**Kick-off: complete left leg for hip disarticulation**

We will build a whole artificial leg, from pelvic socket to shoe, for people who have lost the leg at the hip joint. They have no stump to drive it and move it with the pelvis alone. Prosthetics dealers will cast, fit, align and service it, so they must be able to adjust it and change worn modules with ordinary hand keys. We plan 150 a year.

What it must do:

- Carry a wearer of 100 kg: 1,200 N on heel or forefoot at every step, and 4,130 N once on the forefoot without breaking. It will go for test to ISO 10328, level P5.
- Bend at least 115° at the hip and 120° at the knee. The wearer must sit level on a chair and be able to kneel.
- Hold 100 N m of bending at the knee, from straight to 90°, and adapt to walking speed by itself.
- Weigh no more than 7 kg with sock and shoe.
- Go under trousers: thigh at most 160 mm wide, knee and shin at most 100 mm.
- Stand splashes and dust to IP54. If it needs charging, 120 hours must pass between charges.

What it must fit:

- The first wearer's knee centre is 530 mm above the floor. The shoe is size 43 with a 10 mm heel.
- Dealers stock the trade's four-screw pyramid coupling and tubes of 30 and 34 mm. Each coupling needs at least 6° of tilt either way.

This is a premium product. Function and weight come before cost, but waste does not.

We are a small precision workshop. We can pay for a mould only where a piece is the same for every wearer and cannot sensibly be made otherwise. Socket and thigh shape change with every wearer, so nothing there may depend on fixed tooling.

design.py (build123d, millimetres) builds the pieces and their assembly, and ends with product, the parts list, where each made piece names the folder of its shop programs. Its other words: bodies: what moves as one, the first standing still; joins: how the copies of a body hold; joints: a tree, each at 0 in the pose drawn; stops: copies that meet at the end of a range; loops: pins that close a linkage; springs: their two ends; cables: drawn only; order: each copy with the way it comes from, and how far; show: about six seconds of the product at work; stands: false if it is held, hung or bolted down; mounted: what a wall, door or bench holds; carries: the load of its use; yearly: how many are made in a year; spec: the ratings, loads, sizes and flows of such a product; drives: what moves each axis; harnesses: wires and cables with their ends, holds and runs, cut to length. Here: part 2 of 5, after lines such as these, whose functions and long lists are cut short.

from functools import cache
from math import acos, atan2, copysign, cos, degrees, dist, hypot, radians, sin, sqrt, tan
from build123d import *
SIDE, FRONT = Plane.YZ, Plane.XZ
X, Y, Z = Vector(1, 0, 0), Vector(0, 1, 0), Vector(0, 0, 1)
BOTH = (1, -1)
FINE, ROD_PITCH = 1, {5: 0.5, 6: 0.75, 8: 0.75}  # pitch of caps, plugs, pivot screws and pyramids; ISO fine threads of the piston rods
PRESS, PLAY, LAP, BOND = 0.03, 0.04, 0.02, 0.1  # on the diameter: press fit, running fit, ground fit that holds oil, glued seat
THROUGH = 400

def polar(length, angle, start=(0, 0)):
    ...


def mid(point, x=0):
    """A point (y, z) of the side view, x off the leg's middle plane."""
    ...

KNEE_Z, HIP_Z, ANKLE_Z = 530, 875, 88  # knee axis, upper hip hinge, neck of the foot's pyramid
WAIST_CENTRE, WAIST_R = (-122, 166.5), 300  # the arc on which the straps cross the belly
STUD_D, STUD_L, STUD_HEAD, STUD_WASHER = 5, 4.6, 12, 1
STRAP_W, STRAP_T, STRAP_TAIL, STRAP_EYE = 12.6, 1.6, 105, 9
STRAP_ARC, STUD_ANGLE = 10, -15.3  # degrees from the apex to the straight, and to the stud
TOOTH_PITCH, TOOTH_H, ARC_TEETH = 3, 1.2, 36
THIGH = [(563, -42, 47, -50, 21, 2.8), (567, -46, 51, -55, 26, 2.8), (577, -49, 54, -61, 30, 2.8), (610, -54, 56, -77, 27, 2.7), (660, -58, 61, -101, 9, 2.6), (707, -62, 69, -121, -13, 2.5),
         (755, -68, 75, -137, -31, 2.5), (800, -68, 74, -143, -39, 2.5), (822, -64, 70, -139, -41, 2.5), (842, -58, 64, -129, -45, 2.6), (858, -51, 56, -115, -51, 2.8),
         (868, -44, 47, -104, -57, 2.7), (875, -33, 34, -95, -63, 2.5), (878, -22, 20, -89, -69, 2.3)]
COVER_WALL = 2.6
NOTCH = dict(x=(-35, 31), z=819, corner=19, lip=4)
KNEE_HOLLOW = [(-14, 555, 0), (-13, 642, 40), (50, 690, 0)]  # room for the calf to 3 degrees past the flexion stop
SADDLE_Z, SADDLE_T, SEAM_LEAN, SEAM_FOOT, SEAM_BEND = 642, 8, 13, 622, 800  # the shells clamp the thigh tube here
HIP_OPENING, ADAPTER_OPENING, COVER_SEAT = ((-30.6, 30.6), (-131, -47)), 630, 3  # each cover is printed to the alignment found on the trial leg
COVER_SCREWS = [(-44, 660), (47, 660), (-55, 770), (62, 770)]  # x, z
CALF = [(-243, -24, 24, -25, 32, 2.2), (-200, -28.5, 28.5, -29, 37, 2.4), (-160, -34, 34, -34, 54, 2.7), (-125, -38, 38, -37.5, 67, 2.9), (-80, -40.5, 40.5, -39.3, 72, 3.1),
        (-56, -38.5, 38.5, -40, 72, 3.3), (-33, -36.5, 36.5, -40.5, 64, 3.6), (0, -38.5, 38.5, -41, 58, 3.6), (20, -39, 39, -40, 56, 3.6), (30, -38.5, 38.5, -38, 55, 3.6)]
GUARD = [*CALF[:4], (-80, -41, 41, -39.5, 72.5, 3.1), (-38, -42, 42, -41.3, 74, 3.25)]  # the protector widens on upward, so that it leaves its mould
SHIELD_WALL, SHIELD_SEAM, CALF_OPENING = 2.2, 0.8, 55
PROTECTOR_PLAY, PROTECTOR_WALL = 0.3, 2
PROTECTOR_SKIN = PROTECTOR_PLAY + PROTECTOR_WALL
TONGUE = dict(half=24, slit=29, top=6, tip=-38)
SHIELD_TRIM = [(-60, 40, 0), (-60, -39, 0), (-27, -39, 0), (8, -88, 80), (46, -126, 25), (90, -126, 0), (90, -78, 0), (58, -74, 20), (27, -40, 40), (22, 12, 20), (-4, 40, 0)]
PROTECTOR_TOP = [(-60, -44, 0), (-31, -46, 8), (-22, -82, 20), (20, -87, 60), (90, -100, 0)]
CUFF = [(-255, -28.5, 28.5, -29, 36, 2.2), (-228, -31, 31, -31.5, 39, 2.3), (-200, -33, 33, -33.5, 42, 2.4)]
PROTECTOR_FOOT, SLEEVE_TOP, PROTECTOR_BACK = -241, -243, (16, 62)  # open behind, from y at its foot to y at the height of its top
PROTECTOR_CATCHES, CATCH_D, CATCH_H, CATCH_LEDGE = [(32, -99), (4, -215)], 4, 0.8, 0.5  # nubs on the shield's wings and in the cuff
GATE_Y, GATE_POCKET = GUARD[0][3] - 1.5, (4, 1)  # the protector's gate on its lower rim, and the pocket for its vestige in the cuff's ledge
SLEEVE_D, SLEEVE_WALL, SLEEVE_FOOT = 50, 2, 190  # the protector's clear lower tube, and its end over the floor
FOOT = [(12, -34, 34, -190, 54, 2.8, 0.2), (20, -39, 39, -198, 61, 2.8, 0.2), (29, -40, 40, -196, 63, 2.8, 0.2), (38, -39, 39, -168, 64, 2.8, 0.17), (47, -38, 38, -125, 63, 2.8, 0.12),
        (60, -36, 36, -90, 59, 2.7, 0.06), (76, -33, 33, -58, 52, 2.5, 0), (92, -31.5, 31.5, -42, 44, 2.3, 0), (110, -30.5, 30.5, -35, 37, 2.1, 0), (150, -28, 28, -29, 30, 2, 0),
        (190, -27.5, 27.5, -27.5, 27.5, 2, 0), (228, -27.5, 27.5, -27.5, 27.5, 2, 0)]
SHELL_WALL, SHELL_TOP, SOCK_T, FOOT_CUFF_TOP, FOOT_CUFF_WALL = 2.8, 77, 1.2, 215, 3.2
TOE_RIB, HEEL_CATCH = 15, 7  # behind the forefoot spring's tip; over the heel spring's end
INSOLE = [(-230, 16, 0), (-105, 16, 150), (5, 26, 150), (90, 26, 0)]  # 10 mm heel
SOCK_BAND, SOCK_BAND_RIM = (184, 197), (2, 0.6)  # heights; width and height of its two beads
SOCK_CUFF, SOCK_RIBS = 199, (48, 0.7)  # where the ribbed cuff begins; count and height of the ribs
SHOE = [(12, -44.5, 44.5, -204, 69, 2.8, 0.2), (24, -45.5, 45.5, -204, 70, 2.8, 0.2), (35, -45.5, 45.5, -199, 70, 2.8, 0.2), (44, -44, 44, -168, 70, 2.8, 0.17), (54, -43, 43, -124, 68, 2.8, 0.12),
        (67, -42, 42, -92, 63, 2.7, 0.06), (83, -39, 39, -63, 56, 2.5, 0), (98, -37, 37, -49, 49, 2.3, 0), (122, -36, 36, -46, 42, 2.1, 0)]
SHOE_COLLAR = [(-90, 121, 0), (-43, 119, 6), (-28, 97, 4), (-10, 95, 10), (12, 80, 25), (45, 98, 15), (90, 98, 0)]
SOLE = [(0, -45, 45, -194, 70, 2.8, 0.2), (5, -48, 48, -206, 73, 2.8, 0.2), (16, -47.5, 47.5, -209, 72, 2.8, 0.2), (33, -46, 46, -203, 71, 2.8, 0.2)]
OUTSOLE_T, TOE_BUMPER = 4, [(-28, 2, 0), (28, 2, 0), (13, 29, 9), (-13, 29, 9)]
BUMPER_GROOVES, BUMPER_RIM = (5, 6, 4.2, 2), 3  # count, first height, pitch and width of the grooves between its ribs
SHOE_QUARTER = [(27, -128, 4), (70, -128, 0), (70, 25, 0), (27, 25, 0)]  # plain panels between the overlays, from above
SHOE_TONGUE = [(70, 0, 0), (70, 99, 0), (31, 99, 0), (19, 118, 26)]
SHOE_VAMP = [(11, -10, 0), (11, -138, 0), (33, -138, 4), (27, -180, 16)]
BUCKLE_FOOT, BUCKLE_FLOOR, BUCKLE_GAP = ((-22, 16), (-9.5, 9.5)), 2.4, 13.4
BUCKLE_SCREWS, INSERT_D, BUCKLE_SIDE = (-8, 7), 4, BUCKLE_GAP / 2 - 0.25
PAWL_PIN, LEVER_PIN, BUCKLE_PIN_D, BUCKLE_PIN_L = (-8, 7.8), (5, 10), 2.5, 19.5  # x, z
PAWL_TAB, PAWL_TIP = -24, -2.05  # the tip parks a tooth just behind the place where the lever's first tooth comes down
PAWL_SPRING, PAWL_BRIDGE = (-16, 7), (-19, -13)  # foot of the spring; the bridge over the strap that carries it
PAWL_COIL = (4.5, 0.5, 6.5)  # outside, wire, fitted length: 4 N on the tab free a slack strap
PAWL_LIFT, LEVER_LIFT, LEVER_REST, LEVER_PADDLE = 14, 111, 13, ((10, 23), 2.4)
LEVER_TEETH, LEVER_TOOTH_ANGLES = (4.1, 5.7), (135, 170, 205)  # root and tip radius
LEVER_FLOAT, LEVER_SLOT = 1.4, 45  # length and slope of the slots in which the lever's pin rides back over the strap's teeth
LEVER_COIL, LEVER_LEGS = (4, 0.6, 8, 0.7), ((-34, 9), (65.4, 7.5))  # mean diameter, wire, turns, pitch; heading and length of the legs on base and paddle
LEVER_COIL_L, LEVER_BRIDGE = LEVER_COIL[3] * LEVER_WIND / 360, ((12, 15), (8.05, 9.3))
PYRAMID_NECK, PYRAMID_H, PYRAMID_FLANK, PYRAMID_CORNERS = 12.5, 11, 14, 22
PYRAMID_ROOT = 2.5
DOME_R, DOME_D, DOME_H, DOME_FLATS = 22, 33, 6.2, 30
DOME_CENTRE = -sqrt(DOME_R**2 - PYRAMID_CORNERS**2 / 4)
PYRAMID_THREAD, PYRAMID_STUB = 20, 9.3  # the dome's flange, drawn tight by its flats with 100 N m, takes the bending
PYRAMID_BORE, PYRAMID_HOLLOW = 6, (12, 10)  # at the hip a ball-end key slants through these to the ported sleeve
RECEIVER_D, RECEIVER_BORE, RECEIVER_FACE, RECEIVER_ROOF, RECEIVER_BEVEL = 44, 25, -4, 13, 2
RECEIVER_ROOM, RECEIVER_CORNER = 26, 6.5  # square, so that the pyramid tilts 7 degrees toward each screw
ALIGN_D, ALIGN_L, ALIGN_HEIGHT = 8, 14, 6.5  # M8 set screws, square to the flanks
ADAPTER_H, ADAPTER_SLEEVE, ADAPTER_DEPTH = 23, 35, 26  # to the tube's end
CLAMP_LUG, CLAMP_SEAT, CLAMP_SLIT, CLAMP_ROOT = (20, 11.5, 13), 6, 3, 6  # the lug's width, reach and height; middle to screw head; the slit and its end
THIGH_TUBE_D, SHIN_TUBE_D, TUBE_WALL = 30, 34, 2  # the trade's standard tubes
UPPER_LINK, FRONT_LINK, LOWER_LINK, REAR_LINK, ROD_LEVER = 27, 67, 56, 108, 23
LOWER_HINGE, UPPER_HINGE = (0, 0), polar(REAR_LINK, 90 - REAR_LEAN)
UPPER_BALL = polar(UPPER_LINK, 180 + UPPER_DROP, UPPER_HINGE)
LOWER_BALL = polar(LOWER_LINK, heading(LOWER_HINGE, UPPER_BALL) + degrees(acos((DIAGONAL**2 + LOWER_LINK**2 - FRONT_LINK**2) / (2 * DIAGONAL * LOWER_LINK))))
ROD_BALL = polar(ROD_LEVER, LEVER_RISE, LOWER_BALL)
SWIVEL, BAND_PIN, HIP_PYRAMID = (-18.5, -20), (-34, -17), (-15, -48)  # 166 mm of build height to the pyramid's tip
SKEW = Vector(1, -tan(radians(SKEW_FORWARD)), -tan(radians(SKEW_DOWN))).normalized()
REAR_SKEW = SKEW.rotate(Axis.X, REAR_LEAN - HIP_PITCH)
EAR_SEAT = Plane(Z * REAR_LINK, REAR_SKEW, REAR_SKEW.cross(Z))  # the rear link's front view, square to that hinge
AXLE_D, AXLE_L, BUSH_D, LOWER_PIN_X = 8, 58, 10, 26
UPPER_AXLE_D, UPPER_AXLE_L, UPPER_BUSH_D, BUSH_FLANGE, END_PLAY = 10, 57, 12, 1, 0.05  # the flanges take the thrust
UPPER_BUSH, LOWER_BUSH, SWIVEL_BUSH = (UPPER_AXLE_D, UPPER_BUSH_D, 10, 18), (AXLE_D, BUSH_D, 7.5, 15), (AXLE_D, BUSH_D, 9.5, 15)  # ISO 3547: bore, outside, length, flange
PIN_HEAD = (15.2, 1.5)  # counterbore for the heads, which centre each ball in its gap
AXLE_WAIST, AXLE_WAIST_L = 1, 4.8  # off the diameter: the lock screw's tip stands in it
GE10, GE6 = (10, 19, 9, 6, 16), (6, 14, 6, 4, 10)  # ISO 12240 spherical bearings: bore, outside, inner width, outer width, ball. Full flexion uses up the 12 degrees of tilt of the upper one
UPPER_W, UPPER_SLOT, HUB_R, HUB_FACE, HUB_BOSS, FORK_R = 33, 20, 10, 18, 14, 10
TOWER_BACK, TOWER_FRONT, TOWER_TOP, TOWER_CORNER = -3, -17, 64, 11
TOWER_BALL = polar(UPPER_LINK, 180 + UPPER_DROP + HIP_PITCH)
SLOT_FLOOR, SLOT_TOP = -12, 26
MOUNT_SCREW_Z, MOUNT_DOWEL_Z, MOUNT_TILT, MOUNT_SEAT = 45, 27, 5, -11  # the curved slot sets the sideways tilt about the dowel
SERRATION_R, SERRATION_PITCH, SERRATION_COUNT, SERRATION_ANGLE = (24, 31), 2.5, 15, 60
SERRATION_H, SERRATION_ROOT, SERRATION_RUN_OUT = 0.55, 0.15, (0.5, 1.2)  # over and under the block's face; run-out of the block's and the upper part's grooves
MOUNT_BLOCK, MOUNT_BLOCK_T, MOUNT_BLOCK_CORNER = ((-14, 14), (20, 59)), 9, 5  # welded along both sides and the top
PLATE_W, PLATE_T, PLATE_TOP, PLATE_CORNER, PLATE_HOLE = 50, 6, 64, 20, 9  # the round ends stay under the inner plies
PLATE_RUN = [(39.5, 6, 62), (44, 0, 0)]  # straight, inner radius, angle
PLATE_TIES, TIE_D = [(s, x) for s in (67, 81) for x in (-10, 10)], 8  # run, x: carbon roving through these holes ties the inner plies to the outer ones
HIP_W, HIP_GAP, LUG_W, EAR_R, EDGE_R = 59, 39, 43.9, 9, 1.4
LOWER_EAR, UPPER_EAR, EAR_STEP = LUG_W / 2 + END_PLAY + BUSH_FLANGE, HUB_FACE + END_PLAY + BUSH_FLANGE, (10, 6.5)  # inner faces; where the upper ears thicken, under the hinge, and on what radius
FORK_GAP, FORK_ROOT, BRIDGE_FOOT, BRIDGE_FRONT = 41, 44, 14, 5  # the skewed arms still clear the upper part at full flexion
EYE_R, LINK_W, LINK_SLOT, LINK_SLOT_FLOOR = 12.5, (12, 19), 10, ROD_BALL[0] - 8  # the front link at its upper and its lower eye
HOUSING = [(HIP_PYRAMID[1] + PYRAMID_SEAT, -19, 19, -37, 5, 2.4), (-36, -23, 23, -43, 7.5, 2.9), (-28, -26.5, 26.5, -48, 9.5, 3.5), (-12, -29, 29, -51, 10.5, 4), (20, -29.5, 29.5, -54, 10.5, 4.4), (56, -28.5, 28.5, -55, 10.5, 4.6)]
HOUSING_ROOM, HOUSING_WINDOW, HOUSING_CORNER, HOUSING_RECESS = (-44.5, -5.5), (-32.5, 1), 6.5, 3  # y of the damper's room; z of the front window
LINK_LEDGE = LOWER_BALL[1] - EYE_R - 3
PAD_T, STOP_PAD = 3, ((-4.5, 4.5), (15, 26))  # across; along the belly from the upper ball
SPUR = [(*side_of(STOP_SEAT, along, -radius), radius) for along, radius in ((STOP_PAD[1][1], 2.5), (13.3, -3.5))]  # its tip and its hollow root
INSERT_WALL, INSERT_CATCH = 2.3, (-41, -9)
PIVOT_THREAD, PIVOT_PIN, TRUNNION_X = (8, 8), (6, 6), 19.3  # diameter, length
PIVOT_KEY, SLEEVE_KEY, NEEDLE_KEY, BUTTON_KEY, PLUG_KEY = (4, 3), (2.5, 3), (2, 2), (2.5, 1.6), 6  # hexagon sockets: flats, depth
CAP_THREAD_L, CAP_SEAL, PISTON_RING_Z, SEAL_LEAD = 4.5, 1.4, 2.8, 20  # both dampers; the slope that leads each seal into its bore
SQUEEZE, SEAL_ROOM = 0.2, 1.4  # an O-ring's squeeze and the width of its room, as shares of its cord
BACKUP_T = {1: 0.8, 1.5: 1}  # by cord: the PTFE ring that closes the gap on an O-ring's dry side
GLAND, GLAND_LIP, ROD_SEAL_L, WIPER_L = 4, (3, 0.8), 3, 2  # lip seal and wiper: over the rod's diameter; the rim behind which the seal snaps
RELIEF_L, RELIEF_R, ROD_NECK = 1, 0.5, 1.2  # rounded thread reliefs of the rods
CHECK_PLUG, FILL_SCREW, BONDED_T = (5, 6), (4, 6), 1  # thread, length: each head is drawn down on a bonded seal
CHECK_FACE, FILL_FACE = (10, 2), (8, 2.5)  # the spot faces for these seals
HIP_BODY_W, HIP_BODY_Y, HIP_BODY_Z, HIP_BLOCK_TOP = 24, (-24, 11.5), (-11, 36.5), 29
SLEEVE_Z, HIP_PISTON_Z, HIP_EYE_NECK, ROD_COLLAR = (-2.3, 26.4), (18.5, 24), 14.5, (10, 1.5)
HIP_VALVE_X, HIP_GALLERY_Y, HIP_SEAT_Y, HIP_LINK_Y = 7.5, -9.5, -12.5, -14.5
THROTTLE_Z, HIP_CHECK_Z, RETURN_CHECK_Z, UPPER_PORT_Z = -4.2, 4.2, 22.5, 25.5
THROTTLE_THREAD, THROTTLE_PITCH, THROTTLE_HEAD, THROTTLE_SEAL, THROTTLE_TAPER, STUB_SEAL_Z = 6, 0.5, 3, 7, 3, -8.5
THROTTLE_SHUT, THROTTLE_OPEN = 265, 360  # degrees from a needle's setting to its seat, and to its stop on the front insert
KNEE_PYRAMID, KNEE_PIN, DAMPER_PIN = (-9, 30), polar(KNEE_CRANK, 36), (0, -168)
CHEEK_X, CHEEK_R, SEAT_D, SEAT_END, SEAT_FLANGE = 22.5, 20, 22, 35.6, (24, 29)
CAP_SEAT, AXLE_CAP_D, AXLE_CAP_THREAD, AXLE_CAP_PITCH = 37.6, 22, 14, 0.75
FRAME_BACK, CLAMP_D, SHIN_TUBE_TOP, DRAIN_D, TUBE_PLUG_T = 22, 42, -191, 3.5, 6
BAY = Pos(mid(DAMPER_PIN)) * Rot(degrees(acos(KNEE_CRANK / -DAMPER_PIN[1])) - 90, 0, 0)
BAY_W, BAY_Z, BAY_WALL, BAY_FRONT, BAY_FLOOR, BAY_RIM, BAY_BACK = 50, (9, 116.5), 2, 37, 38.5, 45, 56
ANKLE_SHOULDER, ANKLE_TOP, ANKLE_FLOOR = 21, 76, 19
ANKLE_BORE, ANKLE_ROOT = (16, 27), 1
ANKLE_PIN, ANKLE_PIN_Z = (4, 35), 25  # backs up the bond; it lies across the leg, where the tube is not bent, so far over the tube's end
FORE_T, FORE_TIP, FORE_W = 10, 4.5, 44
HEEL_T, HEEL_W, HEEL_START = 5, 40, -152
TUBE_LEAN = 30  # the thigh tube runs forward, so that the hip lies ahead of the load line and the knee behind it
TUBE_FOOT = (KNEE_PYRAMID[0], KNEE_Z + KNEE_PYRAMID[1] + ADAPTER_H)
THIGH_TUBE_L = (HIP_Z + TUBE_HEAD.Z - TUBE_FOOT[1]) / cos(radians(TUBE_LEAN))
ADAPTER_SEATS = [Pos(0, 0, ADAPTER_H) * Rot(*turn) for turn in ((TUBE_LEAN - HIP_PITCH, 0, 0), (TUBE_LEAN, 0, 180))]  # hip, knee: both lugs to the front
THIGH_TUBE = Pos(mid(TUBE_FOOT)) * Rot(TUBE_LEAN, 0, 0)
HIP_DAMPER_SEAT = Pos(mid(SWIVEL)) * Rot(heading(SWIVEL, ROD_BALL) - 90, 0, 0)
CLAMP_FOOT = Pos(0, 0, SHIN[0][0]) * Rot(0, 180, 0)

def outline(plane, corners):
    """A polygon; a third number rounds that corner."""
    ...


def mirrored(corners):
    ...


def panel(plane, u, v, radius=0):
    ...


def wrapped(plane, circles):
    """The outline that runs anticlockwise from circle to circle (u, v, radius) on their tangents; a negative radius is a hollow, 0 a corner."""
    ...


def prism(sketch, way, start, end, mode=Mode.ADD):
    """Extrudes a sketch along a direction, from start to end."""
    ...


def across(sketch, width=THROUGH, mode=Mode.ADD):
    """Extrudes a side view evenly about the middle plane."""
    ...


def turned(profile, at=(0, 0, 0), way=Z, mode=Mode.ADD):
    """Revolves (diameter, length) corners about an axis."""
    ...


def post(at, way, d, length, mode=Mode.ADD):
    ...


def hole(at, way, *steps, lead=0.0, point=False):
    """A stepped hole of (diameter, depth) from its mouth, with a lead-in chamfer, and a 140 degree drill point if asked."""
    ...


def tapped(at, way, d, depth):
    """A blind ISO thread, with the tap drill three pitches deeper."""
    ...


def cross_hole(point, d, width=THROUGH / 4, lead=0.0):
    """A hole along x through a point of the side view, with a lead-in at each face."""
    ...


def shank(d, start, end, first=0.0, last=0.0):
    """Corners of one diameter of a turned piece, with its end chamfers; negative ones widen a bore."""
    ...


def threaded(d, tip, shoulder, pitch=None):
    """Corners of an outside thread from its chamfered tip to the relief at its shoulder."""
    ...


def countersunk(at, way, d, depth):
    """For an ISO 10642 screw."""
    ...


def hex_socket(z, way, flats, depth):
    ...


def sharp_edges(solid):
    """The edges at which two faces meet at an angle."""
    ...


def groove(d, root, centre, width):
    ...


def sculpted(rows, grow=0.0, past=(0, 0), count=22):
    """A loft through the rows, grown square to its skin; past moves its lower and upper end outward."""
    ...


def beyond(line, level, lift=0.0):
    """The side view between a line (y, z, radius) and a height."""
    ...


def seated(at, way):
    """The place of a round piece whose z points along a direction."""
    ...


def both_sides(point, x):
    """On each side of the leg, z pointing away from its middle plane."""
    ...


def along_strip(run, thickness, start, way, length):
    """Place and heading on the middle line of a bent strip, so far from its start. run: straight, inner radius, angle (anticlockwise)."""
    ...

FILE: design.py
def make_toothed_strap():
    """About the centre of the waist arc: an eye for the stud, then ladder teeth on the arc and the straight tail."""

    def spot(run, height):
        if run < 0:
            return polar(WAIST_R + height, STRAP_ARC - 90 + degrees(run / WAIST_R))
        return polar(run, STRAP_ARC, polar(WAIST_R + height, STRAP_ARC - 90))

    stud, first = WAIST_R * radians(STUD_ANGLE - STRAP_ARC), -ARC_TEETH * TOOTH_PITCH
    end, eye_x, tip_x = stud - STRAP_EYE - 2, spot(stud, 0)[0], spot(STRAP_TAIL, 0)[0]
    teeth = [spot(run, STRAP_T + h) for run in range(first, STRAP_TAIL, TOOTH_PITCH) for h in (0, TOOTH_H)]
    with BuildPart() as strap:
        with BuildSketch():
            with BuildLine():
                ThreePointArc(spot(0, 0), spot(first, 0), spot(end, 0))
                Line(spot(end, 0), spot(end, STRAP_T))
                ThreePointArc(spot(end, STRAP_T), spot(stud, STRAP_T), teeth[0])
                Polyline(*teeth, spot(STRAP_TAIL, STRAP_T), spot(STRAP_TAIL, 0), spot(0, 0))
            make_face()
        extrude(amount=STRAP_EYE + 1, both=True)
        half, neck = STRAP_W / 2, 60
        shape = [(eye_x, 0, STRAP_EYE), (eye_x + 26, -half - neck, -neck), (tip_x - 3.5, 3 - half, 3), (tip_x - 3.5, half - 3, 3), (eye_x + 26, half + neck, -neck)]
        prism(wrapped(FRONT, shape), Y, -THROUGH, 0, Mode.INTERSECT)
        hole(Vector(spot(stud, -1)), Vector(polar(1, STUD_ANGLE - 90)), (STUD_D + 0.2, 5))
    return strap.part


# ======== Covers


def notch_sketch(grow=0.0):
    (x0, x1), z, r = NOTCH["x"], NOTCH["z"] - grow, NOTCH["corner"] + grow
    return outline(FRONT, [(x0 - grow, z, r), (x1 + grow, z, r), (x1 + grow, z + 80), (x0 - grow, z + 80)])


def hollow_sketch(grow=0.0):
    return outline(SIDE, [*[(y - grow, z + grow / 2, r) for y, z, r in KNEE_HOLLOW], (KNEE_HOLLOW[-1][0], KNEE_HOLLOW[0][1])])


def seam_y(z):
    return TUBE_FOOT[0] - (SADDLE_Z - TUBE_FOOT[1]) * tan(radians(TUBE_LEAN)) - (min(z, SEAM_BEND) - SADDLE_Z) * tan(radians(SEAM_LEAN))


def rear_of_seam(gap=0.0):
    top = THIGH[-1][0] + 10
    return outline(SIDE, [(seam_y(SEAM_FOOT) + gap, SEAM_FOOT + gap), (80, SEAM_FOOT + gap), (80, top), (seam_y(top) + gap, top), (seam_y(top) + gap, SEAM_BEND)])


def thigh_room():
    """The hollow of the thigh cover, less the saddle and the screw posts."""
    with BuildPart() as room:
        add(sculpted(THIGH, -COVER_WALL, past=(-0.8, 0)))
        prism(panel(FRONT, (-100, 100), (THIGH[-4][0], 900)), Y, -THROUGH, THROUGH, Mode.SUBTRACT)
        prism(notch_sketch(COVER_WALL + 0.8), Y, -THROUGH, THROUGH, Mode.SUBTRACT)
        across(hollow_sketch(COVER_WALL), mode=Mode.SUBTRACT)
        across(panel(SIDE, (seam_y(SADDLE_Z) - 27, seam_y(SADDLE_Z) + 27), (SADDLE_Z - SADDLE_T / 2, SADDLE_Z + SADDLE_T / 2)), mode=Mode.SUBTRACT)
        for x, z in COVER_SCREWS:
            rib = wrapped(FRONT, [(x, z, 5.5), (x + copysign(25, x), z, 5.5)])
            prism(rib, Y, seam_y(z) - 14, 60, Mode.SUBTRACT)
    return room.part


@cache
def thigh_cover():
    with BuildPart() as cover:
        add(sculpted(THIGH))
        prism(notch_sketch(), Y, -THROUGH, THROUGH, Mode.SUBTRACT)
        lips = [e for e in cover.edges().filter_by(GeomType.LINE, reverse=True) if min((e @ 0).Z, (e @ 1).Z) > NOTCH["z"] - 1]
        fillet(lips, NOTCH["lip"])
        across(hollow_sketch(), mode=Mode.SUBTRACT)
        add(thigh_room(), mode=Mode.SUBTRACT)
        prism(panel(Plane.XY, *HIP_OPENING, 6), Z, NOTCH["z"] - 6, NOTCH["z"] + 30, Mode.SUBTRACT)
        collar = wrapped(Plane.XY, [(0, KNEE_PYRAMID[0], RECEIVER_D / 2 + 0.5), (0, 40, RECEIVER_D / 2 + 0.5)])
        prism(collar, Z, THIGH[0][0] - 1, ADAPTER_OPENING, Mode.SUBTRACT)
        hole(mid(TUBE_FOOT), Plane(THIGH_TUBE).z_dir, (THIGH_TUBE_D, THIGH_TUBE_L))
        for x, z in COVER_SCREWS:
            hole((x, seam_y(z) + COVER_SEAT + 80, z), -Y, (6.5, 80), (3.2, 80 + COVER_SEAT), (2.3, 94))
    return cover.part


def make_thigh_cover_front():
    with BuildPart() as shell:
        add(thigh_cover())
        across(rear_of_seam(), mode=Mode.SUBTRACT)
    return shell.part


def make_thigh_cover_rear():
    with BuildPart() as shell:  # stands 0.3 off the front shell, so that the screws draw the saddle onto the tube
        add(thigh_cover())
        across(rear_of_seam(0.3), mode=Mode.INTERSECT)
    return shell.part


def calf_opening():
    """Leaves the rear cover free, for the charger and for changing the cell"""
    with BuildPart() as opening:
        prism(panel(FRONT, (-CALF_OPENING / 2, CALF_OPENING / 2), (0, 2 * BAY_Z[1]), 6), Y, BAY_FRONT - 5, 3 * BAY_FRONT)
    return opening.part.moved(BAY)


def catches(point, grow):
    """Where a line along x meets the protector's shape on each side; z points outward."""
    return both_sides(point, max(hit.X for hit, _ in sculpted(GUARD, grow).find_intersection_points(Axis(mid(point), X))))


def nub(at, way):
    """From the protector's face, whose taper leads it up to the hole into which it snaps."""
    turned([(0, -1.5), (CATCH_D - 0.2, -1.5), (CATCH_D - 0.2, CATCH_LEDGE), (CATCH_D - 1.4, CATCH_H), (0, CATCH_H)], at, way)


def make_knee_shield():
    """Kneecap tongue and side wings in one shell."""
    half, slit, top, tip = TONGUE.values()
    with BuildPart() as shield:
        add(sculpted(CALF))
        for side in BOTH:  # the tongue's edges run on as seams
            prism(panel(FRONT, (side * (half + 0.5), side * (half + 0.5 + SHIELD_SEAM)), (top - 3, 40)), Y, -60, 0, Mode.SUBTRACT)
        add(sculpted(CALF, -SHIELD_SEAM, past=(-1, -0.5)))
        add(sculpted(CALF, -SHIELD_WALL, past=(1, 1)), mode=Mode.SUBTRACT)
        across(outline(SIDE, SHIELD_TRIM), mode=Mode.INTERSECT)
        add(calf_opening(), mode=Mode.SUBTRACT)
        with BuildSketch(FRONT) as slits:
            with Locations((0, top - 40)):
                RectangleRounded(2 * slit, 80, 1.5)
            add(wrapped(Plane.XY, [(0, tip + half - 2, half - 2), (half, top + 1, 0), (-half, top + 1, 0)]), mode=Mode.SUBTRACT)
        prism(slits.sketch, Y, -60, 0, Mode.SUBTRACT)
        for side in BOTH:
            post(X * side * SEAT_END, X * side, SEAT_D, CAP_SEAT - SEAT_END)
            hole(X * side * (CAP_SEAT + 5), -X * side, (AXLE_CAP_D + 0.6, 5), (AXLE_CAP_THREAD + 0.4, 12))
        for place in catches(PROTECTOR_CATCHES[0], PROTECTOR_PLAY):
            nub(place.position, Plane(place).z_dir)
    return shield.part


def protector_room():
    return sculpted(GUARD, PROTECTOR_PLAY, past=(0.5, 0.5))


def protector_body():
    (front, top, _), (low, high) = PROTECTOR_TOP[0], PROTECTOR_BACK
    with BuildPart() as body:
        add(sculpted(GUARD, PROTECTOR_SKIN))
        across(beyond(PROTECTOR_TOP, PROTECTOR_FOOT - 1), mode=Mode.INTERSECT)
        across(outline(SIDE, [(front, PROTECTOR_FOOT), (low, PROTECTOR_FOOT), (high, top), (front, top)]), mode=Mode.INTERSECT)
    return body.part


def make_protector():
    """Clips onto the shield's wings, and spreads to come off. Pinched, it lets the cuff slide down."""
    # It ends under the cuff, where a clear tube carries it on
    with BuildPart() as protector:
        add(protector_body())
        add(protector_room(), mode=Mode.SUBTRACT)
        for point in PROTECTOR_CATCHES:
            cross_hole(point, CATCH_D)
    return protector.part


def protector_seat():
    with BuildPart() as seat:
        add(sculpted(GUARD, PROTECTOR_SKIN + PROTECTOR_PLAY))
        split(bisect_by=Plane.XY.offset(PROTECTOR_FOOT))
    return seat.part


def make_cuff():
    with BuildPart() as cuff:
        add(sculpted(CUFF, count=5))
        fillet(cuff.faces().filter_by(GeomType.PLANE).edges(), 1.2)
        add(protector_seat(), mode=Mode.SUBTRACT)
        hole((0, 0, CUFF[0][0]), Z, (SLEEVE_D + BOND, SLEEVE_TOP - CUFF[0][0]), (SLEEVE_D - 2 * SLEEVE_WALL, 20), lead=0.5)
        hole((0, GATE_Y, PROTECTOR_FOOT + 0.5), -Z, (GATE_POCKET[0], GATE_POCKET[1] + 0.5))
        for place in catches(PROTECTOR_CATCHES[1], PROTECTOR_SKIN):
            nub(place.position, -Plane(place).z_dir)
        key = Plane(CLAMP_FOOT * clamp_screw(SHIN_TUBE_D))
        hole(key.origin, key.z_dir, (6, 40))  # for the key of the tube's clamp screw
    return cuff.part


def tube(d, wall, length):
    with BuildPart() as piece:
        with BuildSketch():
            Circle(d / 2)
            Circle(d / 2 - wall, mode=Mode.SUBTRACT)
        extrude(amount=length)
    return piece.part


def make_protector_tube():
    return tube(SLEEVE_D, SLEEVE_WALL, KNEE_Z + SLEEVE_TOP - SLEEVE_FOOT)


# ======== Foot shell, sock and shoe


@cache
def last(grow):
    """The shape of foot and ankle, standing on the sock's sole, grown all round."""
    with BuildPart() as shape:
        add(sculpted(FOOT, grow, past=(0, -grow), count=34))
        across(beyond(INSOLE, -10, SOCK_T - grow), mode=Mode.SUBTRACT)
    return shape.part


def shell_room():
    """The shell's hollow, less the rib over the forefoot spring and the catch under which the heel spring snaps."""
    (end, heel), rib = HEEL, TOE[0] + TOE_RIB
    under, over, back = heel + HEEL_T / 2, heel + HEEL_T / 2 + SHELL_WALL, end + SHELL_WALL
    with BuildPart() as room:
        add(last(-SHELL_WALL))
        across(outline(SIDE, [(end, 0), (back, 0), (back, over), (end - 2, over), (end - HEEL_CATCH, under + 1), (end - HEEL_CATCH, under), (end, under)]), 100, Mode.SUBTRACT)
        saddle = [(FORE_W / 2, forefoot_top(FORE_L - TOE_RIB - SHELL_WALL)[1]), (FORE_W / 2, TOE[1] - FORE_T / 2), (50, TOE[1] - FORE_T / 2), (50, SHELL_TOP)]
        prism(outline(FRONT, [*saddle, *[(-x, z) for x, z in reversed(saddle)]]), Y, rib, rib + SHELL_WALL, Mode.SUBTRACT)
    return room.part


def make_foot_shell():
    with BuildPart() as shell:
        add(last(0))
        add(shell_room(), mode=Mode.SUBTRACT)
        split(bisect_by=Plane.XY.offset(SHELL_TOP), keep=Keep.BOTTOM)
    return shell.part


def make_foot_cuff():
    with BuildPart() as cuff:  # a soft gaiter that follows the foot's alignment, and is pushed up the protector's tube to set it
        add(last(0))
        add(last(-FOOT_CUFF_WALL), mode=Mode.SUBTRACT)
        across(panel(SIDE, (-100, 100), (SHELL_TOP, FOOT_CUFF_TOP)), mode=Mode.INTERSECT)
    return cuff.part


def make_sock():
    with BuildPart() as sock:
        add(last(SOCK_T))
        (top, _, radius, *_), (count, height) = FOOT[-1], SOCK_RIBS
        prism(outline(Plane.XY, [polar(radius + SOCK_T + 0.2 + height * (k % 2), 180 * k / count) for k in range(2 * count)]), Z, SOCK_CUFF, top - 0.5)
        add(last(0.05), mode=Mode.SUBTRACT)
    return sock.part


def make_sock_band():
    d, height, (width, bead) = 2 * (FOOT[-1][2] + SOCK_T), SOCK_BAND[1] - SOCK_BAND[0], SOCK_BAND_RIM
    rim = d + 2 + 2 * bead
    return lathe_piece((d, 0), (rim, 0, bead), *groove(rim, d + 2, height / 2, height - 2 * width), (rim, height, bead), (d, height))

def make_shoe_upper():
    with BuildPart() as upper:
        add(sculpted(SHOE, 1, count=20))
        for side in BOTH:  # the eyelet facings and the toe cap stand 1 proud
            prism(outline(Plane.XY, [(side * x, y, r) for x, y, r in SHOE_QUARTER]), Z, 0, 140, Mode.SUBTRACT)
        prism(outline(Plane.XY, mirrored(SHOE_VAMP)), Z, 0, 140, Mode.SUBTRACT)
        add(sculpted(SHOE, count=20))
        across(beyond(INSOLE, -10), mode=Mode.SUBTRACT)
        add(sculpted(FOOT, SOCK_T + 0.05, count=34), mode=Mode.SUBTRACT)
        across(beyond(SHOE_COLLAR, 150), mode=Mode.SUBTRACT)
        prism(outline(FRONT, mirrored(SHOE_TONGUE)), Y, -THROUGH, THROUGH, Mode.INTERSECT)
    return upper.part


def make_shoe_midsole():
    with BuildPart() as sole:
        add(sculpted(SOLE, count=8))
        across(beyond(INSOLE, OUTSOLE_T), mode=Mode.INTERSECT)
    return sole.part


def toe_bumper():
    (count, first, pitch, width), (_, (x0, z0, _), (x1, z1, _), _) = BUMPER_GROOVES, TOE_BUMPER
    with BuildPart() as bumper:
        add(sculpted(SOLE, 2, count=8))
        with BuildSketch(FRONT):
            for z in (first + k * pitch for k in range(count)):
                with Locations((0, z)):
                    Rectangle(2 * (x0 + (x1 - x0) * (z - z0) / (z1 - z0) - BUMPER_RIM), width)
        extrude(amount=THROUGH, mode=Mode.SUBTRACT)
        add(sculpted(SOLE, 1.2, past=(-0.5, -0.5), count=8))
        add(sculpted(SOLE, 0.1, past=(3, 3), count=8), mode=Mode.SUBTRACT)
        prism(outline(FRONT, TOE_BUMPER), Y, -THROUGH, -100, Mode.INTERSECT)
    return bumper.part


def make_shoe_outsole():
    with BuildPart() as sole:
        add(sculpted(SOLE, 1, count=8))
        across(panel(SIDE, (-THROUGH, THROUGH), (0, OUTSOLE_T)), mode=Mode.INTERSECT)
        add(toe_bumper())
    return sole.part


# ======== Hip mount


def strip_sketch(run, thickness, start, way, grow=0.0):
    """The side view of a bent strip, from its middle line."""

    def edge(length, side):
        at, course = along_strip(run, thickness, start, way, length)
        return polar(side * (thickness / 2 + grow), course + 90, at)

    with BuildSketch(SIDE) as sketch:
        with BuildLine():
            for side in BOTH:
                s = 0
                for straight, radius, angle in run:
                    Line(edge(s, side), edge(s + straight, side))
                    s, arc = s + straight, (radius + thickness / 2) * radians(abs(angle))
                    if angle:
                        ThreePointArc(edge(s, side), edge(s + arc / 2, side), edge(s + arc, side))
                    s += arc
            for end in (0, s):
                Line(edge(end, 1), edge(end, -1))
        make_face()
    return sketch.sketch


PLATE_START = (TOWER_BACK + MOUNT_BLOCK_T + PLATE_T / 2, PLATE_TOP)


def plate_blank():
    """The bent and perforated plate."""
    with BuildPart() as blank:
        across(strip_sketch(PLATE_RUN, PLATE_T, PLATE_START, -90), PLATE_W)
        fillet([e for e in blank.edges() if abs(e.length - PLATE_T) < 0.01], PLATE_CORNER)
        for run, x in PLATE_TIES:
            at, way = along_strip(PLATE_RUN, PLATE_T, PLATE_START, -90, run)
            hole(mid(polar(PLATE_T, way - 90, at), x), mid(polar(1, way + 90)), (TIE_D, 2 * PLATE_T))
    return blank.part


def block_blank(thickness):
    prism(panel(FRONT, *MOUNT_BLOCK, MOUNT_BLOCK_CORNER), Y, TOWER_BACK, TOWER_BACK + thickness)


def plate_bed():
    """The room that plate and mount block take in the laminate; wax keeps the resin out of the holes for screw and dowel"""
    with BuildPart() as bed:
        add(plate_blank())
        block_blank(MOUNT_BLOCK_T + PLATE_T / 2)
    return bed.part


def make_lamination_plate():
    with BuildPart() as plate:
        add(plate_blank())
        hole((0, TOWER_BACK, MOUNT_SCREW_Z), Y, (PLATE_HOLE, MOUNT_BLOCK_T + PLATE_T + 1))
    return plate.part


def on_mount(radius, step, height):
    """A point of the hip's mounting face, so many teeth round from above the dowel, and so far in front of the face."""
    x, z = polar(radius, 90 + step * SERRATION_PITCH, (0, MOUNT_DOWEL_Z))
    return Vector(x, TOWER_BACK - height, z)


def block_grooves():
    """Both ends of the root of each groove beside the block's teeth."""
    radii = (SERRATION_R[0] - SERRATION_RUN_OUT[0], SERRATION_R[1] + SERRATION_RUN_OUT[0])
    return [[on_mount(r, k - SERRATION_COUNT / 2, -SERRATION_ROOT) for r in radii] for k in range(SERRATION_COUNT + 1)]


def tower_grooves():
    """The upper part's grooves deepen outward as the teeth thicken, and go on to both ends of the tilt."""
    radii, reach = (SERRATION_R[0] - SERRATION_RUN_OUT[1], SERRATION_R[1] + SERRATION_RUN_OUT[1]), SERRATION_COUNT // 2 + round(MOUNT_TILT / SERRATION_PITCH)
    slope = tan(radians(SERRATION_PITCH / 2)) / tan(radians(SERRATION_ANGLE / 2))
    return [[on_mount(r, k, r * slope - SERRATION_ROOT + LAP) for r in radii] for k in range(-reach, reach + 1)]


def vee_grooves(roots, out):
    half = 1.5 * tan(radians(SERRATION_ANGLE / 2))
    for start, end in roots:
        section = outline(Plane(start, out, (end - start).project_to_plane(FRONT)), [(0, 0), (1.5, -half), (1.5, half)])
        extrude(section, (end - start).length, dir=(end - start).normalized(), mode=Mode.SUBTRACT)


def make_mount_block():
    with BuildPart() as block:
        block_blank(MOUNT_BLOCK_T)
        dowel_axis, span = Axis(Z * MOUNT_DOWEL_Z, Y), SERRATION_COUNT * SERRATION_PITCH
        band = panel(SIDE, (TOWER_BACK - SERRATION_H, TOWER_BACK), [MOUNT_DOWEL_Z + r for r in SERRATION_R])
        revolve(band.rotate(dowel_axis, -span / 2), dowel_axis, span)
        vee_grooves(block_grooves(), -Y)
        for z in (MOUNT_SCREW_Z, MOUNT_DOWEL_Z):  # M8 and 8 H7
            hole((0, TOWER_BACK, z), Y, (8, MOUNT_BLOCK_T), lead=0.4)
    return block.part


# ======== Closures


def make_strap_stud():
    with BuildPart() as stud:
        turned([(0, -STUD_L), *shank(STUD_D, -STUD_L, 0, first=0.3), (STUD_HEAD, 0), (STUD_HEAD, 2.4, 2), (0, 2.4)])
        tapped((0, 0, -STUD_L), Z, 3, 4.4)
    return stud.part


def make_buckle_base():
    (x0, x1), (_, half) = BUCKLE_FOOT
    with BuildPart() as base:
        cheek = [(x0, 0, 0), (x1, 0, 0), (x1 - 2, LEVER_REST - 2, 2), (9.3, LEVER_REST, 0), (*polar(LEVER_FLOAT / 2, LEVER_SLOT, LEVER_PIN), 4), (1.7, LEVER_REST, 0),
                 (0, LEVER_REST - 3, 3), (*PAWL_PIN, 3.5), (x0 + 1, PAWL_SPRING[1] - 1, 1)]
        prism(wrapped(FRONT, cheek), Y, -half, half)
        prism(panel(Plane.XY, *BUCKLE_FOOT, 3), Z, 0, 20, Mode.INTERSECT)
        prism(panel(FRONT, (x0 - 1, x1 + 1), (BUCKLE_FLOOR, 20)), Y, -BUCKLE_GAP / 2, BUCKLE_GAP / 2, Mode.SUBTRACT)
        prism(panel(FRONT, PAWL_BRIDGE, (PAWL_SPRING[1] - 1.2, PAWL_SPRING[1])), Y, -half + 1.5, half - 1.5)
        prism(panel(FRONT, *LEVER_BRIDGE), Y, -half + 1.5, half - 1.5)
        rise, lift = PAWL_PIN[1] - PAWL_SPRING[1], radians(PAWL_LIFT)
        stop = rise + (PAWL_COIL[2] - rise + (PAWL_SPRING[0] - 1.5 - PAWL_PIN[0]) * sin(lift)) / cos(lift)
        post((PAWL_SPRING[0], 0, PAWL_SPRING[1]), Z, 3, stop)  # guides the spring and stops the tab
        hole((PAWL_PIN[0], -half, PAWL_PIN[1]), Y, (BUCKLE_PIN_D + 0.1, 2 * half))
        prism(wrapped(FRONT, [(*polar(shift, LEVER_SLOT, LEVER_PIN), BUCKLE_PIN_D / 2 + 0.1) for shift in (0.1, LEVER_FLOAT - 0.1)]), Y, -half, half, Mode.SUBTRACT)
        for x in BUCKLE_SCREWS:
            countersunk((x, 0, BUCKLE_FLOOR), -Z, 3, BUCKLE_FLOOR)
    return base.part


def make_buckle_pawl():
    tab, tip = PAWL_SPRING[1] + PAWL_COIL[2], (PAWL_TIP, BUCKLE_FLOOR + STRAP_T + 0.2)
    with BuildPart() as pawl:
        shape = [(PAWL_TAB, tab + 1, 1), (PAWL_PIN[0] - 3.5, tab, 0), (*PAWL_PIN, 2.4), (tip[0] - 2.6, tip[1] + TOOTH_H, 0), (*tip, 0), (tip[0], tip[1] + 2, 0), (PAWL_PIN[0] - 2, tab + 0.4, 3)]
        prism(wrapped(FRONT, shape), Y, -BUCKLE_SIDE, BUCKLE_SIDE)
        hole((PAWL_PIN[0], -10, PAWL_PIN[1]), Y, (BUCKLE_PIN_D + 0.2, 20))
    return pawl.part


def make_buckle_lever():
    """Lifting the paddle swings three teeth down into the strap and draws it on."""
    half, (x, z), ((root, tip), thick), room = BUCKLE_FOOT[1][1], LEVER_PIN, LEVER_PADDLE, LEVER_COIL_L / 2 + LEVER_COIL[1]
    with BuildPart() as lever:
        teeth = [polar(r, angle + lag, LEVER_PIN) for angle in LEVER_TOOTH_ANGLES for r, lag in zip(LEVER_TEETH, (-33, 0))]
        for shape in (wrapped(FRONT, [(x, z, 4), (17, LEVER_REST + 1, 1)]), outline(FRONT, [LEVER_PIN, *teeth])):
            prism(shape, Y, -BUCKLE_SIDE, BUCKLE_SIDE)
        window = [(x - 2.6, z + 8), (x - 2.6, z - 2.6), (x - 5, z - 6), (x + 9.5, z - 6), (x + 9.5, z + 1), (root, LEVER_REST - 1), (root, z + 8)]
        prism(outline(FRONT, window), Y, -room, room, Mode.SUBTRACT)
        prism(outline(Plane.XY, [(root, 1 - half, 2), (tip, 2 - half, 5), (tip, half - 2, 5), (root, half - 1, 2)]), Z, LEVER_REST, LEVER_REST + thick)
        hole((x, -half, z), Y, (BUCKLE_PIN_D + 0.1, 2 * half))
    return lever.part


def lever_legs():
    """Root, direction and length of the spring's leg under the base's bridge, and of that on the paddle."""
    return [(Vector(*polar(LEVER_COIL[0] / 2, way + side * 90), -side * LEVER_COIL_L / 2), Vector(polar(1, way)), length) for side, (way, length) in zip(BOTH, LEVER_LEGS)]


def make_lever_spring():
    """Folds the lever, and presses it into the strap with 3 N."""
    d, wire = LEVER_COIL[:2]
    with BuildPart() as spring:
        Cylinder((d + wire) / 2 + 0.02, LEVER_COIL_L + wire + 0.04)
        Hole((d - wire) / 2 - 0.02)
        for root, way, length in lever_legs():
            post(root, way, wire, length)
    return spring.part


# ======== Modular parts


def on_dome(d):
    return (d / 2, DOME_CENTRE + sqrt(DOME_R**2 - d**2 / 4))


def align_screws():
    """Places of a receiver's four set screws, their tips on the pyramid's flanks."""
    flank = Pos(PYRAMID_NECK / 2 + ALIGN_HEIGHT * tan(radians(PYRAMID_FLANK)), 0, ALIGN_HEIGHT)
    return [Rot(0, 0, 90 * k) * flank * Rot(0, 90 + PYRAMID_FLANK, 0) * Pos(0, 0, ALIGN_L) for k in range(4)]


def receiver_socket():
    sides = (-RECEIVER_ROOM / 2, RECEIVER_ROOM / 2)
    prism(panel(Plane.XY, sides, sides, RECEIVER_CORNER), Z, RECEIVER_FACE, RECEIVER_ROOF, Mode.SUBTRACT)
    with Locations((0, 0, DOME_CENTRE)):
        Sphere(DOME_R, mode=Mode.SUBTRACT)
    for place in align_screws():
        hole((place * Pos(0, 0, 4)).position, -Plane(place).z_dir, (ALIGN_D, ALIGN_L + 3))


def make_pyramid():
    foot, tip = -DOME_H - PYRAMID_STUB, PYRAMID_NECK / 2 + PYRAMID_H * tan(radians(PYRAMID_FLANK))
    with BuildPart() as pyramid:
        with BuildSketch(FRONT):
            with BuildLine():
                stub = [(d / 2, z) for d, z in threaded(PYRAMID_THREAD, foot, -DOME_H, FINE)]
                Polyline(on_dome(PYRAMID_CORNERS), (PYRAMID_CORNERS / 2, PYRAMID_H), (0, PYRAMID_H), (0, foot), *stub, (DOME_D / 2, -DOME_H), on_dome(DOME_D))
                ThreePointArc(on_dome(DOME_D), on_dome(RECEIVER_BORE), on_dome(PYRAMID_CORNERS))
            make_face()
        revolve()
        flank = outline(FRONT, [(PYRAMID_NECK / 2, 0, PYRAMID_ROOT), (DOME_D, 0), (DOME_D, PYRAMID_H), (tip, PYRAMID_H)])
        for k in range(4):
            extrude(flank.rotate(Axis.Z, 90 * k), DOME_D, both=True, mode=Mode.SUBTRACT)
        prism(outline(Plane.XY, [polar(DOME_FLATS / sqrt(2), 90 * k) for k in range(4)]), Z, foot, PYRAMID_H, Mode.INTERSECT)
        hole((0, 0, foot), Z, (PYRAMID_BORE, PYRAMID_H - foot))
        hole((0, 0, foot), Z, PYRAMID_HOLLOW, point=True)
    return pyramid.part


def clamp_screw(tube_d):
    """Place of a tube clamp's M5 screw, from the foot of its sleeve."""
    return seated((CLAMP_SEAT, tube_d / 2 + 5.5, ADAPTER_DEPTH - CLAMP_LUG[2] / 2), X)


def clamp_sleeve(tube_d, outside):
    """A slit sleeve with its lug."""
    r, half, back, screw = outside / 2, CLAMP_LUG[0] / 2, tube_d / 2 + CLAMP_LUG[1], clamp_screw(tube_d).position
    root = (half + 5.5, sqrt((r + 5.6) ** 2 - (half + 5.5) ** 2))
    with BuildPart() as sleeve:
        section = [(0, 0, r), (*root, -5.5), (half - 2, back - 2, 2), (2 - half, back - 2, 2), (-root[0], root[1], -5.5)]
        prism(wrapped(Plane.XY, section), Z, 0, ADAPTER_DEPTH)
        across(panel(SIDE, (r + 0.5, back + 1), (0, ADAPTER_DEPTH - CLAMP_LUG[2])), mode=Mode.SUBTRACT)
        hole((0, 0, ADAPTER_DEPTH), -Z, (tube_d, ADAPTER_DEPTH), lead=0.5)
        prism(wrapped(FRONT, [(0, CLAMP_ROOT, CLAMP_SLIT / 2), (0, ADAPTER_DEPTH + 2, CLAMP_SLIT / 2)]), Y, 0, back + 1, Mode.SUBTRACT)
        hole(screw + X * r, -X, (9, r), (5.5, r + CLAMP_SEAT), (5, r + CLAMP_SEAT + half + 1))
    return sleeve.part


def angled_adapter(seat):
    with BuildPart() as adapter:
        turned([(0, RECEIVER_FACE), *shank(RECEIVER_D, RECEIVER_FACE, 2 * ADAPTER_H, RECEIVER_BEVEL), (0, 2 * ADAPTER_H)])
        split(bisect_by=Plane(seat), keep=Keep.BOTTOM)
        receiver_socket()
        hole((0, 0, 0), Z, (RECEIVER_BORE - 5, 2 * ADAPTER_H))
        add(clamp_sleeve(THIGH_TUBE_D, ADAPTER_SLEEVE).moved(seat))
    return adapter.part


def make_hip_adapter():
    return angled_adapter(ADAPTER_SEATS[0])


def make_knee_adapter():
    return angled_adapter(ADAPTER_SEATS[1])


def make_thigh_tube():
    return tube(THIGH_TUBE_D, TUBE_WALL, THIGH_TUBE_L)


def make_sensor_tube():
    with BuildPart() as shin:
        add(tube(SHIN_TUBE_D, TUBE_WALL, KNEE_Z + SHIN_TUBE_TOP - ANKLE_Z - ANKLE_SHOULDER))
        hole((0, 0, 0), Z, (SHIN_TUBE_D - 2 * TUBE_WALL, 2 * ANKLE_ROOT), lead=ANKLE_ROOT)  # clears the spigot's root
        cross_hole((0, ANKLE_PIN_Z), ANKLE_PIN[0])
    return shin.part


# ======== Pins, bushes and damper parts of one family


def lathe_piece(*profile):
    with BuildPart() as piece:
        turned(profile)
    return piece.part


def axle(d, length, *waist, play=PLAY):
    outside = shank(d - play, -length / 2, length / 2, 0.6, 0.6)
    return lathe_piece((0, -length / 2), *outside[:2], *waist, *outside[2:], (0, length / 2))


def hinge_axle(d, length):
    return axle(d, length, *groove(d - LAP, d - AXLE_WAIST, 0, AXLE_WAIST_L), play=LAP)


def ball_collar(bearing, reach, head):
    """The outside of a ball pin or its sleeve, from the bearing's inner ring outward."""
    d, start = bearing[0] + 2 + PRESS, bearing[2] / 2
    return [*shank(d, start, reach, 0.3), (d + 3, reach), (d + 3, reach + head)] if head else shank(d, start, reach, 0.3, 0.5)


def ball_pin(bearing, reach, head=0.0):
    return lathe_piece((0, 0.5 - reach), *shank(bearing[0] - PLAY / 2, 0.5 - reach, bearing[2] / 2, 0.5), *ball_collar(bearing, reach, head), (0, reach + head))


def ball_sleeve(bearing, reach, head=0.0):
    return lathe_piece((bearing[0], bearing[2] / 2), *ball_collar(bearing, reach, head), (bearing[0], reach + head))


def ball_pin_seat(point, reach):
    cross_hole(point, GE10[0] + 2, 2 * reach, 0.4)
    for side in BOTH:
        hole(mid(point, side * reach), X * side, (PIN_HEAD[0], 5))


def ball_seat(point, bearing, width):
    """The outer ring is pressed in from +x, against a shoulder."""
    hole(mid(point, width / 2), -X, (bearing[1] - PRESS, (width + bearing[3]) / 2), (bearing[1] - 1, width + 1), lead=0.3)


def rod_thread(d, tip, shoulder, waist=None):
    """Corners of a fine thread whose relief runs into the shoulder on a radius."""
    pitch, way = ROD_PITCH[d], copysign(1, shoulder - tip)
    root, start = waist or d - 1.3 * pitch, shoulder - way * RELIEF_L
    return [*shank(d, tip, start - way * (d - root) / 2, 0.6 * pitch), (root, start), (root, shoulder, RELIEF_R)]


def piston_rod(d, foot_thread, head_thread, piston_z, shoulder, engaged, edge=0.2, waist=None):
    """A thread thicker than the rod takes the piston against a collar, which a cone leads into the rod."""
    seat, top = piston_z[1], piston_z[1] + ROD_COLLAR[1]
    foot = [*shank(ROD_COLLAR[0], seat, top), (d + 1, top), (d - PLAY, top + ROD_NECK)] if foot_thread > d else [(d - PLAY, seat)]
    return lathe_piece((0, piston_z[0]), *rod_thread(foot_thread, *piston_z), *foot, (d - PLAY, shoulder - edge), (d - PLAY - 2 * edge, shoulder),
                       *reversed(rod_thread(head_thread, shoulder + engaged, shoulder, waist)), (0, shoulder + engaged))


def piston(d, thread, z, root, width):
    return lathe_piece((thread, z[0]), (d - 0.6, z[0]), (d - PLAY, z[0] + 0.3), *groove(d - PLAY, root, z[0] + PISTON_RING_Z, width), (d - PLAY, z[1] - 0.3), (d - 0.6, z[1]), (thread, z[1]))


def seal_groove(d, centre, cord, play=PLAY, squeeze=SQUEEZE, backed=0):
    """An O-ring's groove on a shaft that runs in a bore of that size. backed: a back-up ring lies above (1) or below (-1) it."""
    more = backed * BACKUP_T[cord]
    return groove(d - play, d - 2 * (1 - squeeze) * cord, centre + more / 2, SEAL_ROOM * cord + abs(more))


def spanner_holes(rod, thread, top):
    return [(Vector(side * (rod + thread + 2) / 4, 0, top), -Z, 2, 2.5) for side in BOTH]


def guide_cap(rod, land, thread, z, cord):
    """Closes a cylinder and guides its rod, with a static O-ring and its back-up ring, a lip seal on the oil side and a wiper outside."""
    (foot, top), relief, rim = z, z[1] - CAP_THREAD_L, z[0] + GLAND_LIP[1]
    with BuildPart() as cap:
        turned([(land - 0.6, foot), (land - PLAY, foot + 0.3), *seal_groove(land, foot + CAP_SEAL * cord, cord, backed=1), (land - PLAY, relief), *shank(thread, relief, top, 0.6, 0.6),
                *shank(rod + GLAND, top, top - WIPER_L), *shank(rod, top - WIPER_L, rim + ROD_SEAL_L + 0.2), *shank(rod + GLAND, rim + ROD_SEAL_L + 0.2, rim),
                *shank(rod + GLAND_LIP[0], rim, foot)])
        for mouth, way, d, depth in spanner_holes(rod, thread, top):
            hole(mouth, way, (d, depth), point=True)
    return cap.part


def store_piston(d, ends, cup, seal, cord, nose, nose_d=4, backed=0):
    """A cup round the spring. Its rim lands on the plug, and its nose on the floor before the seal reaches a duct."""
    length = ends[1] - ends[0]
    return lathe_piece((0, cup[1]), cup, (cup[0], 0), (d - 1, 0), (d - PLAY, 0.5), *seal_groove(d, seal, cord, backed=backed), (d - PLAY, length - 0.5), (d - 1, length),
                       *shank(nose_d, length, nose - ends[0]), (0, nose - ends[0]))


def store_plug(thread, length, key):
    with BuildPart() as plug:  # its key hole vents the spring's room
        turned([(0, 0), *shank(thread, 0, length, 0.03 * thread, 0.03 * thread), (0, length)])
        hex_socket(0, 1, key, length)
    return plug.part


def fill_port(at, way, depth):
    """The filling head draws a vacuum here, presses the oil in against the spring, and draws the screw down on its seal under pressure."""
    hole(at, way, FILL_FACE, (FILL_SCREW[0], FILL_FACE[1] - BONDED_T + FILL_SCREW[1] + 1.2), (3.3, depth), point=True)


def eye_sketch(radius, neck, half):
    root = (half + 4.5, -sqrt((radius + 4.6) ** 2 - (half + 4.5) ** 2))
    return wrapped(SIDE, [(0, 0, radius), (-root[0], root[1], -4.5), (-half, -neck, 0), (half, -neck, 0), (*root, -4.5)])


def stop_pad(size, thickness=PAD_T):
    with BuildPart() as pad:
        extrude(panel(Plane.XY, *size, 1), thickness)
    return pad.part


# ======== Hip joint


def make_upper_part():
    half = UPPER_W / 2
    with BuildPart() as upper:
        side_view = [(*TOWER_BALL, FORK_R), (0, 0, HUB_R), (TOWER_BACK + 5.5, HUB_R + 5.5, -5.5), (TOWER_BACK, TOWER_TOP + 2, 0), (TOWER_BACK - 6, TOWER_TOP + 2, 0),
                     (TOWER_FRONT + 12, MOUNT_SCREW_Z + 2, 12), (TOWER_FRONT - 30, 32, -30)]
        across(wrapped(SIDE, side_view), UPPER_W)
        prism(outline(FRONT, [(-half, -30), (half, -30), (half, TOWER_TOP, TOWER_CORNER), (-half, TOWER_TOP, TOWER_CORNER)]), Y, -50, 20, Mode.INTERSECT)
        fillet(sharp_edges(upper.part), EDGE_R)
        prism(panel(FRONT, (-UPPER_SLOT / 2, UPPER_SLOT / 2), (-40, SLOT_TOP), UPPER_SLOT / 2 - 0.5), Y, -50, SLOT_FLOOR, Mode.SUBTRACT)
        prism(panel(FRONT, (-12, 12), (MOUNT_SCREW_Z - 11, MOUNT_SCREW_Z + 10), 9.5), Y, -50, MOUNT_SEAT, Mode.SUBTRACT)
        with BuildSketch(FRONT) as slot:
            SlotArc(Edge.make_three_point_arc(*[polar(MOUNT_SCREW_Z - MOUNT_DOWEL_Z, 90 + k * MOUNT_TILT, (0, MOUNT_DOWEL_Z)) for k in (-1, 0, 1)]), 9)
        prism(slot.sketch, Y, MOUNT_SEAT, TOWER_BACK, Mode.SUBTRACT)
        hole((0, TOWER_BACK, MOUNT_DOWEL_Z), -Y, (8, 7.5), lead=0.4)
        ball_pin_seat(TOWER_BALL, UPPER_W / 2 - PIN_HEAD[1])
        for side in BOTH:  # bosses, faced square to the skewed bore, carry the axle right up to the bushes' flanges
            post(SKEW * side * HUB_FACE + X * side * 1.2, -X * side, HUB_BOSS, 5)
            facing, r = Plane(SKEW * side * HUB_FACE, SKEW.cross(Y), SKEW * side), UPPER_BUSH[3] / 2 + 0.5
            prism(wrapped(facing, [(0, 0, r), (-2 * HUB_R, 0, r)]), SKEW * side, 0, 5, Mode.SUBTRACT)  # runs on downward, so that the part slides in past the flanges
        hole(SKEW * UPPER_W, -SKEW, (UPPER_AXLE_D, 2 * UPPER_W))
        vee_grooves(tower_grooves(), Y)
        hole((0, HUB_R + 2, 0), -Y, (4, HUB_R + 2))
    return upper.part


def make_rear_link():
    with BuildPart() as link:
        for side in BOTH:
            ear = REAR_SKEW * side * (HIP_W + FORK_GAP) / 4 + Z * REAR_LINK
            crown = [(0, REAR_LINK + 2, EAR_R)] if side > 0 else []  # keeps both ears level
            arm = wrapped(SIDE, [(0, 0, EAR_R), (-47.5, 42, 60), *crown, (ear.Y, ear.Z, EAR_R), (-155, 48, -150)])
            prism(arm, X * side, 0, HIP_W / 2)
        fillet([e for e in link.edges() if abs(e.center().X) > HIP_W / 2 - 0.01], 2)
        half, (drop, radius) = FORK_GAP / 2, EAR_STEP
        prism(wrapped(FRONT, [(0, FORK_ROOT + half, half), *[(side * (half - radius), REAR_LINK - drop - radius, radius) for side in BOTH]]), Y, -20, 20, Mode.SUBTRACT)
        extrude(panel(EAR_SEAT, (-UPPER_EAR, UPPER_EAR), (-drop - 2 * radius, 30), radius), 20, both=True, mode=Mode.SUBTRACT)
        prism(panel(FRONT, (-LOWER_EAR, LOWER_EAR), (-30, BRIDGE_FOOT), 3.5), Y, -20, 20, Mode.SUBTRACT)
        across(panel(SIDE, (-20, BRIDGE_FRONT), (0, FORK_ROOT + FORK_GAP)), FORK_GAP, Mode.SUBTRACT)
        cross_hole(LOWER_HINGE, BUSH_D, HIP_W, 0.3)
        hole(Z * REAR_LINK + REAR_SKEW * HIP_W, -REAR_SKEW, (UPPER_BUSH_D, 2 * HIP_W))
    return link.part


def make_front_link():
    narrow, wide = LINK_W[0] / 2, LINK_W[1] / 2
    with BuildPart() as link:
        side_view = [(*LOWER_BALL, EYE_R), (-23, 30.5, -6), (*ROD_BALL, 8.5), (24, 59, -33), *SPUR, (*UPPER_BALL, EYE_R), (-60, 77, -28.5)]
        across(wrapped(SIDE, side_view), 2 * wide + 1)
        for side in BOTH:
            flank = [(wide, ROD_BALL[1] + 12, 30), (wide, 0), (wide + 1, 0), (wide + 1, 130), (narrow, 130), (narrow, UPPER_BALL[1] - 20, 30)]
            prism(outline(FRONT, [(side * x, *rest) for x, *rest in flank]), Y, -70, 20, Mode.SUBTRACT)
        fillet(sharp_edges(link.part), EDGE_R)
        prism(wrapped(FRONT, [(0, 0, LINK_SLOT / 2), (0, ROD_BALL[1] + 9, LINK_SLOT / 2)]), Y, LINK_SLOT_FLOOR, 10, Mode.SUBTRACT)
        cross_hole(ROD_BALL, 21, LINK_SLOT)  # round room for the rod's eye leaves 3 of wall behind the lower bearing
        ball_seat(UPPER_BALL, GE10, 2 * narrow)
        ball_seat(LOWER_BALL, GE10, 2 * wide)
        cross_hole(ROD_BALL, GE6[0] + 2, 2 * wide, 0.3)
    return link.part


def window_opening(grow=0.0):
    return panel(FRONT, (-HIP_GAP / 2 - grow, HIP_GAP / 2 + grow), (HOUSING_WINDOW[0] - grow, HOUSING_WINDOW[1] + grow), HOUSING_CORNER + grow)

def make_hip_housing():
    half, foot = HIP_GAP / 2, HOUSING[0][0]
    with BuildPart() as housing:
        add(sculpted(HOUSING, count=16))
        across(wrapped(SIDE, [(-70, foot - 5, 0), (18, foot - 5, 0), (0, 0, 9), (-7.5, 15.5, -6.5), (*LOWER_BALL, EYE_R + 0.5), (-70, 10, 0)]), mode=Mode.INTERSECT)
        for side in BOTH:  # the rear link's ears lie flush in these
            prism(wrapped(SIDE, [(0, 0, 10.5), (30, -10.5, 0), (30, 40, 0), (-14.5, 40, 0)]), X * side, LUG_W / 2, HIP_W, Mode.SUBTRACT)
        prism(panel(Plane.XY, (-half, half), HOUSING_ROOM, HOUSING_CORNER), Z, HOUSING_WINDOW[1] - HOUSING_CORNER - 0.5, 60, Mode.SUBTRACT)
        across(panel(SIDE, (-70, HOUSING_ROOM[0] + 10), (LINK_LEDGE, 60)), HIP_GAP, Mode.SUBTRACT)
        prism(window_opening(), Y, -70, HOUSING_ROOM[1], Mode.SUBTRACT)
        prism(panel(FRONT, (-15, 15), (-28, -9.5), HOUSING_CORNER), Y, HOUSING_ROOM[1], HOUSING_RECESS, Mode.SUBTRACT)
        cross_hole(LOWER_HINGE, AXLE_D, LUG_W, 0.3)
        ball_pin_seat(LOWER_BALL, LOWER_PIN_X)
        cross_hole(INSERT_CATCH, 4)
        for point in (SWIVEL, BAND_PIN):
            cross_hole(point, PIVOT_THREAD[0])
        hole((0, HIP_PYRAMID[0], foot), Z, (PYRAMID_THREAD, 14))
        hole((0, 12, 0), -Y, (4, 12))
    return housing.part


def make_front_insert():
    edge, (y, z) = HIP_GAP / 2 - 0.15, INSERT_CATCH
    with BuildPart() as insert:
        prism(window_opening(-0.15), Y, -70, y + 2)
        add(sculpted(HOUSING, -INSERT_WALL, count=16), mode=Mode.SUBTRACT)
        for side in BOTH:
            prism(outline(SIDE, [(-70, z - 16), (y - 1, z - 16), (y - 1, z - 5), (y + 2, z - 2.5), (y + 2, z + 3), (-70, z + 3)]), X * side, edge - 1.5, edge)
            barb = [(-0.5, -1.5), (0.7, -1.5), (0.7, -0.3), (0, 1.4), (-0.5, 1.4)]  # ramped toward the housing
            prism(outline(Plane.XY, [(side * (edge + out), y + along) for out, along in barb]), Z, z - 1.1, z + 1.1)
            stop = Plane(HIP_DAMPER_SEAT * seated((side * HIP_VALVE_X, HIP_BODY_Y[0] - THROTTLE_PITCH * THROTTLE_OPEN / 360, THROTTLE_Z), -Y))
            post(stop.origin, stop.z_dir, 6, 12)  # guides the key to a needle, and keeps the needle in
            hole(stop.origin, stop.z_dir, (NEEDLE_KEY[0] + 1, 12))
        add(sculpted(HOUSING, count=16), mode=Mode.INTERSECT)
    return insert.part


def make_hip_axle():
    return hinge_axle(UPPER_AXLE_D, UPPER_AXLE_L)


def make_lower_hip_axle():
    return hinge_axle(AXLE_D, AXLE_L)
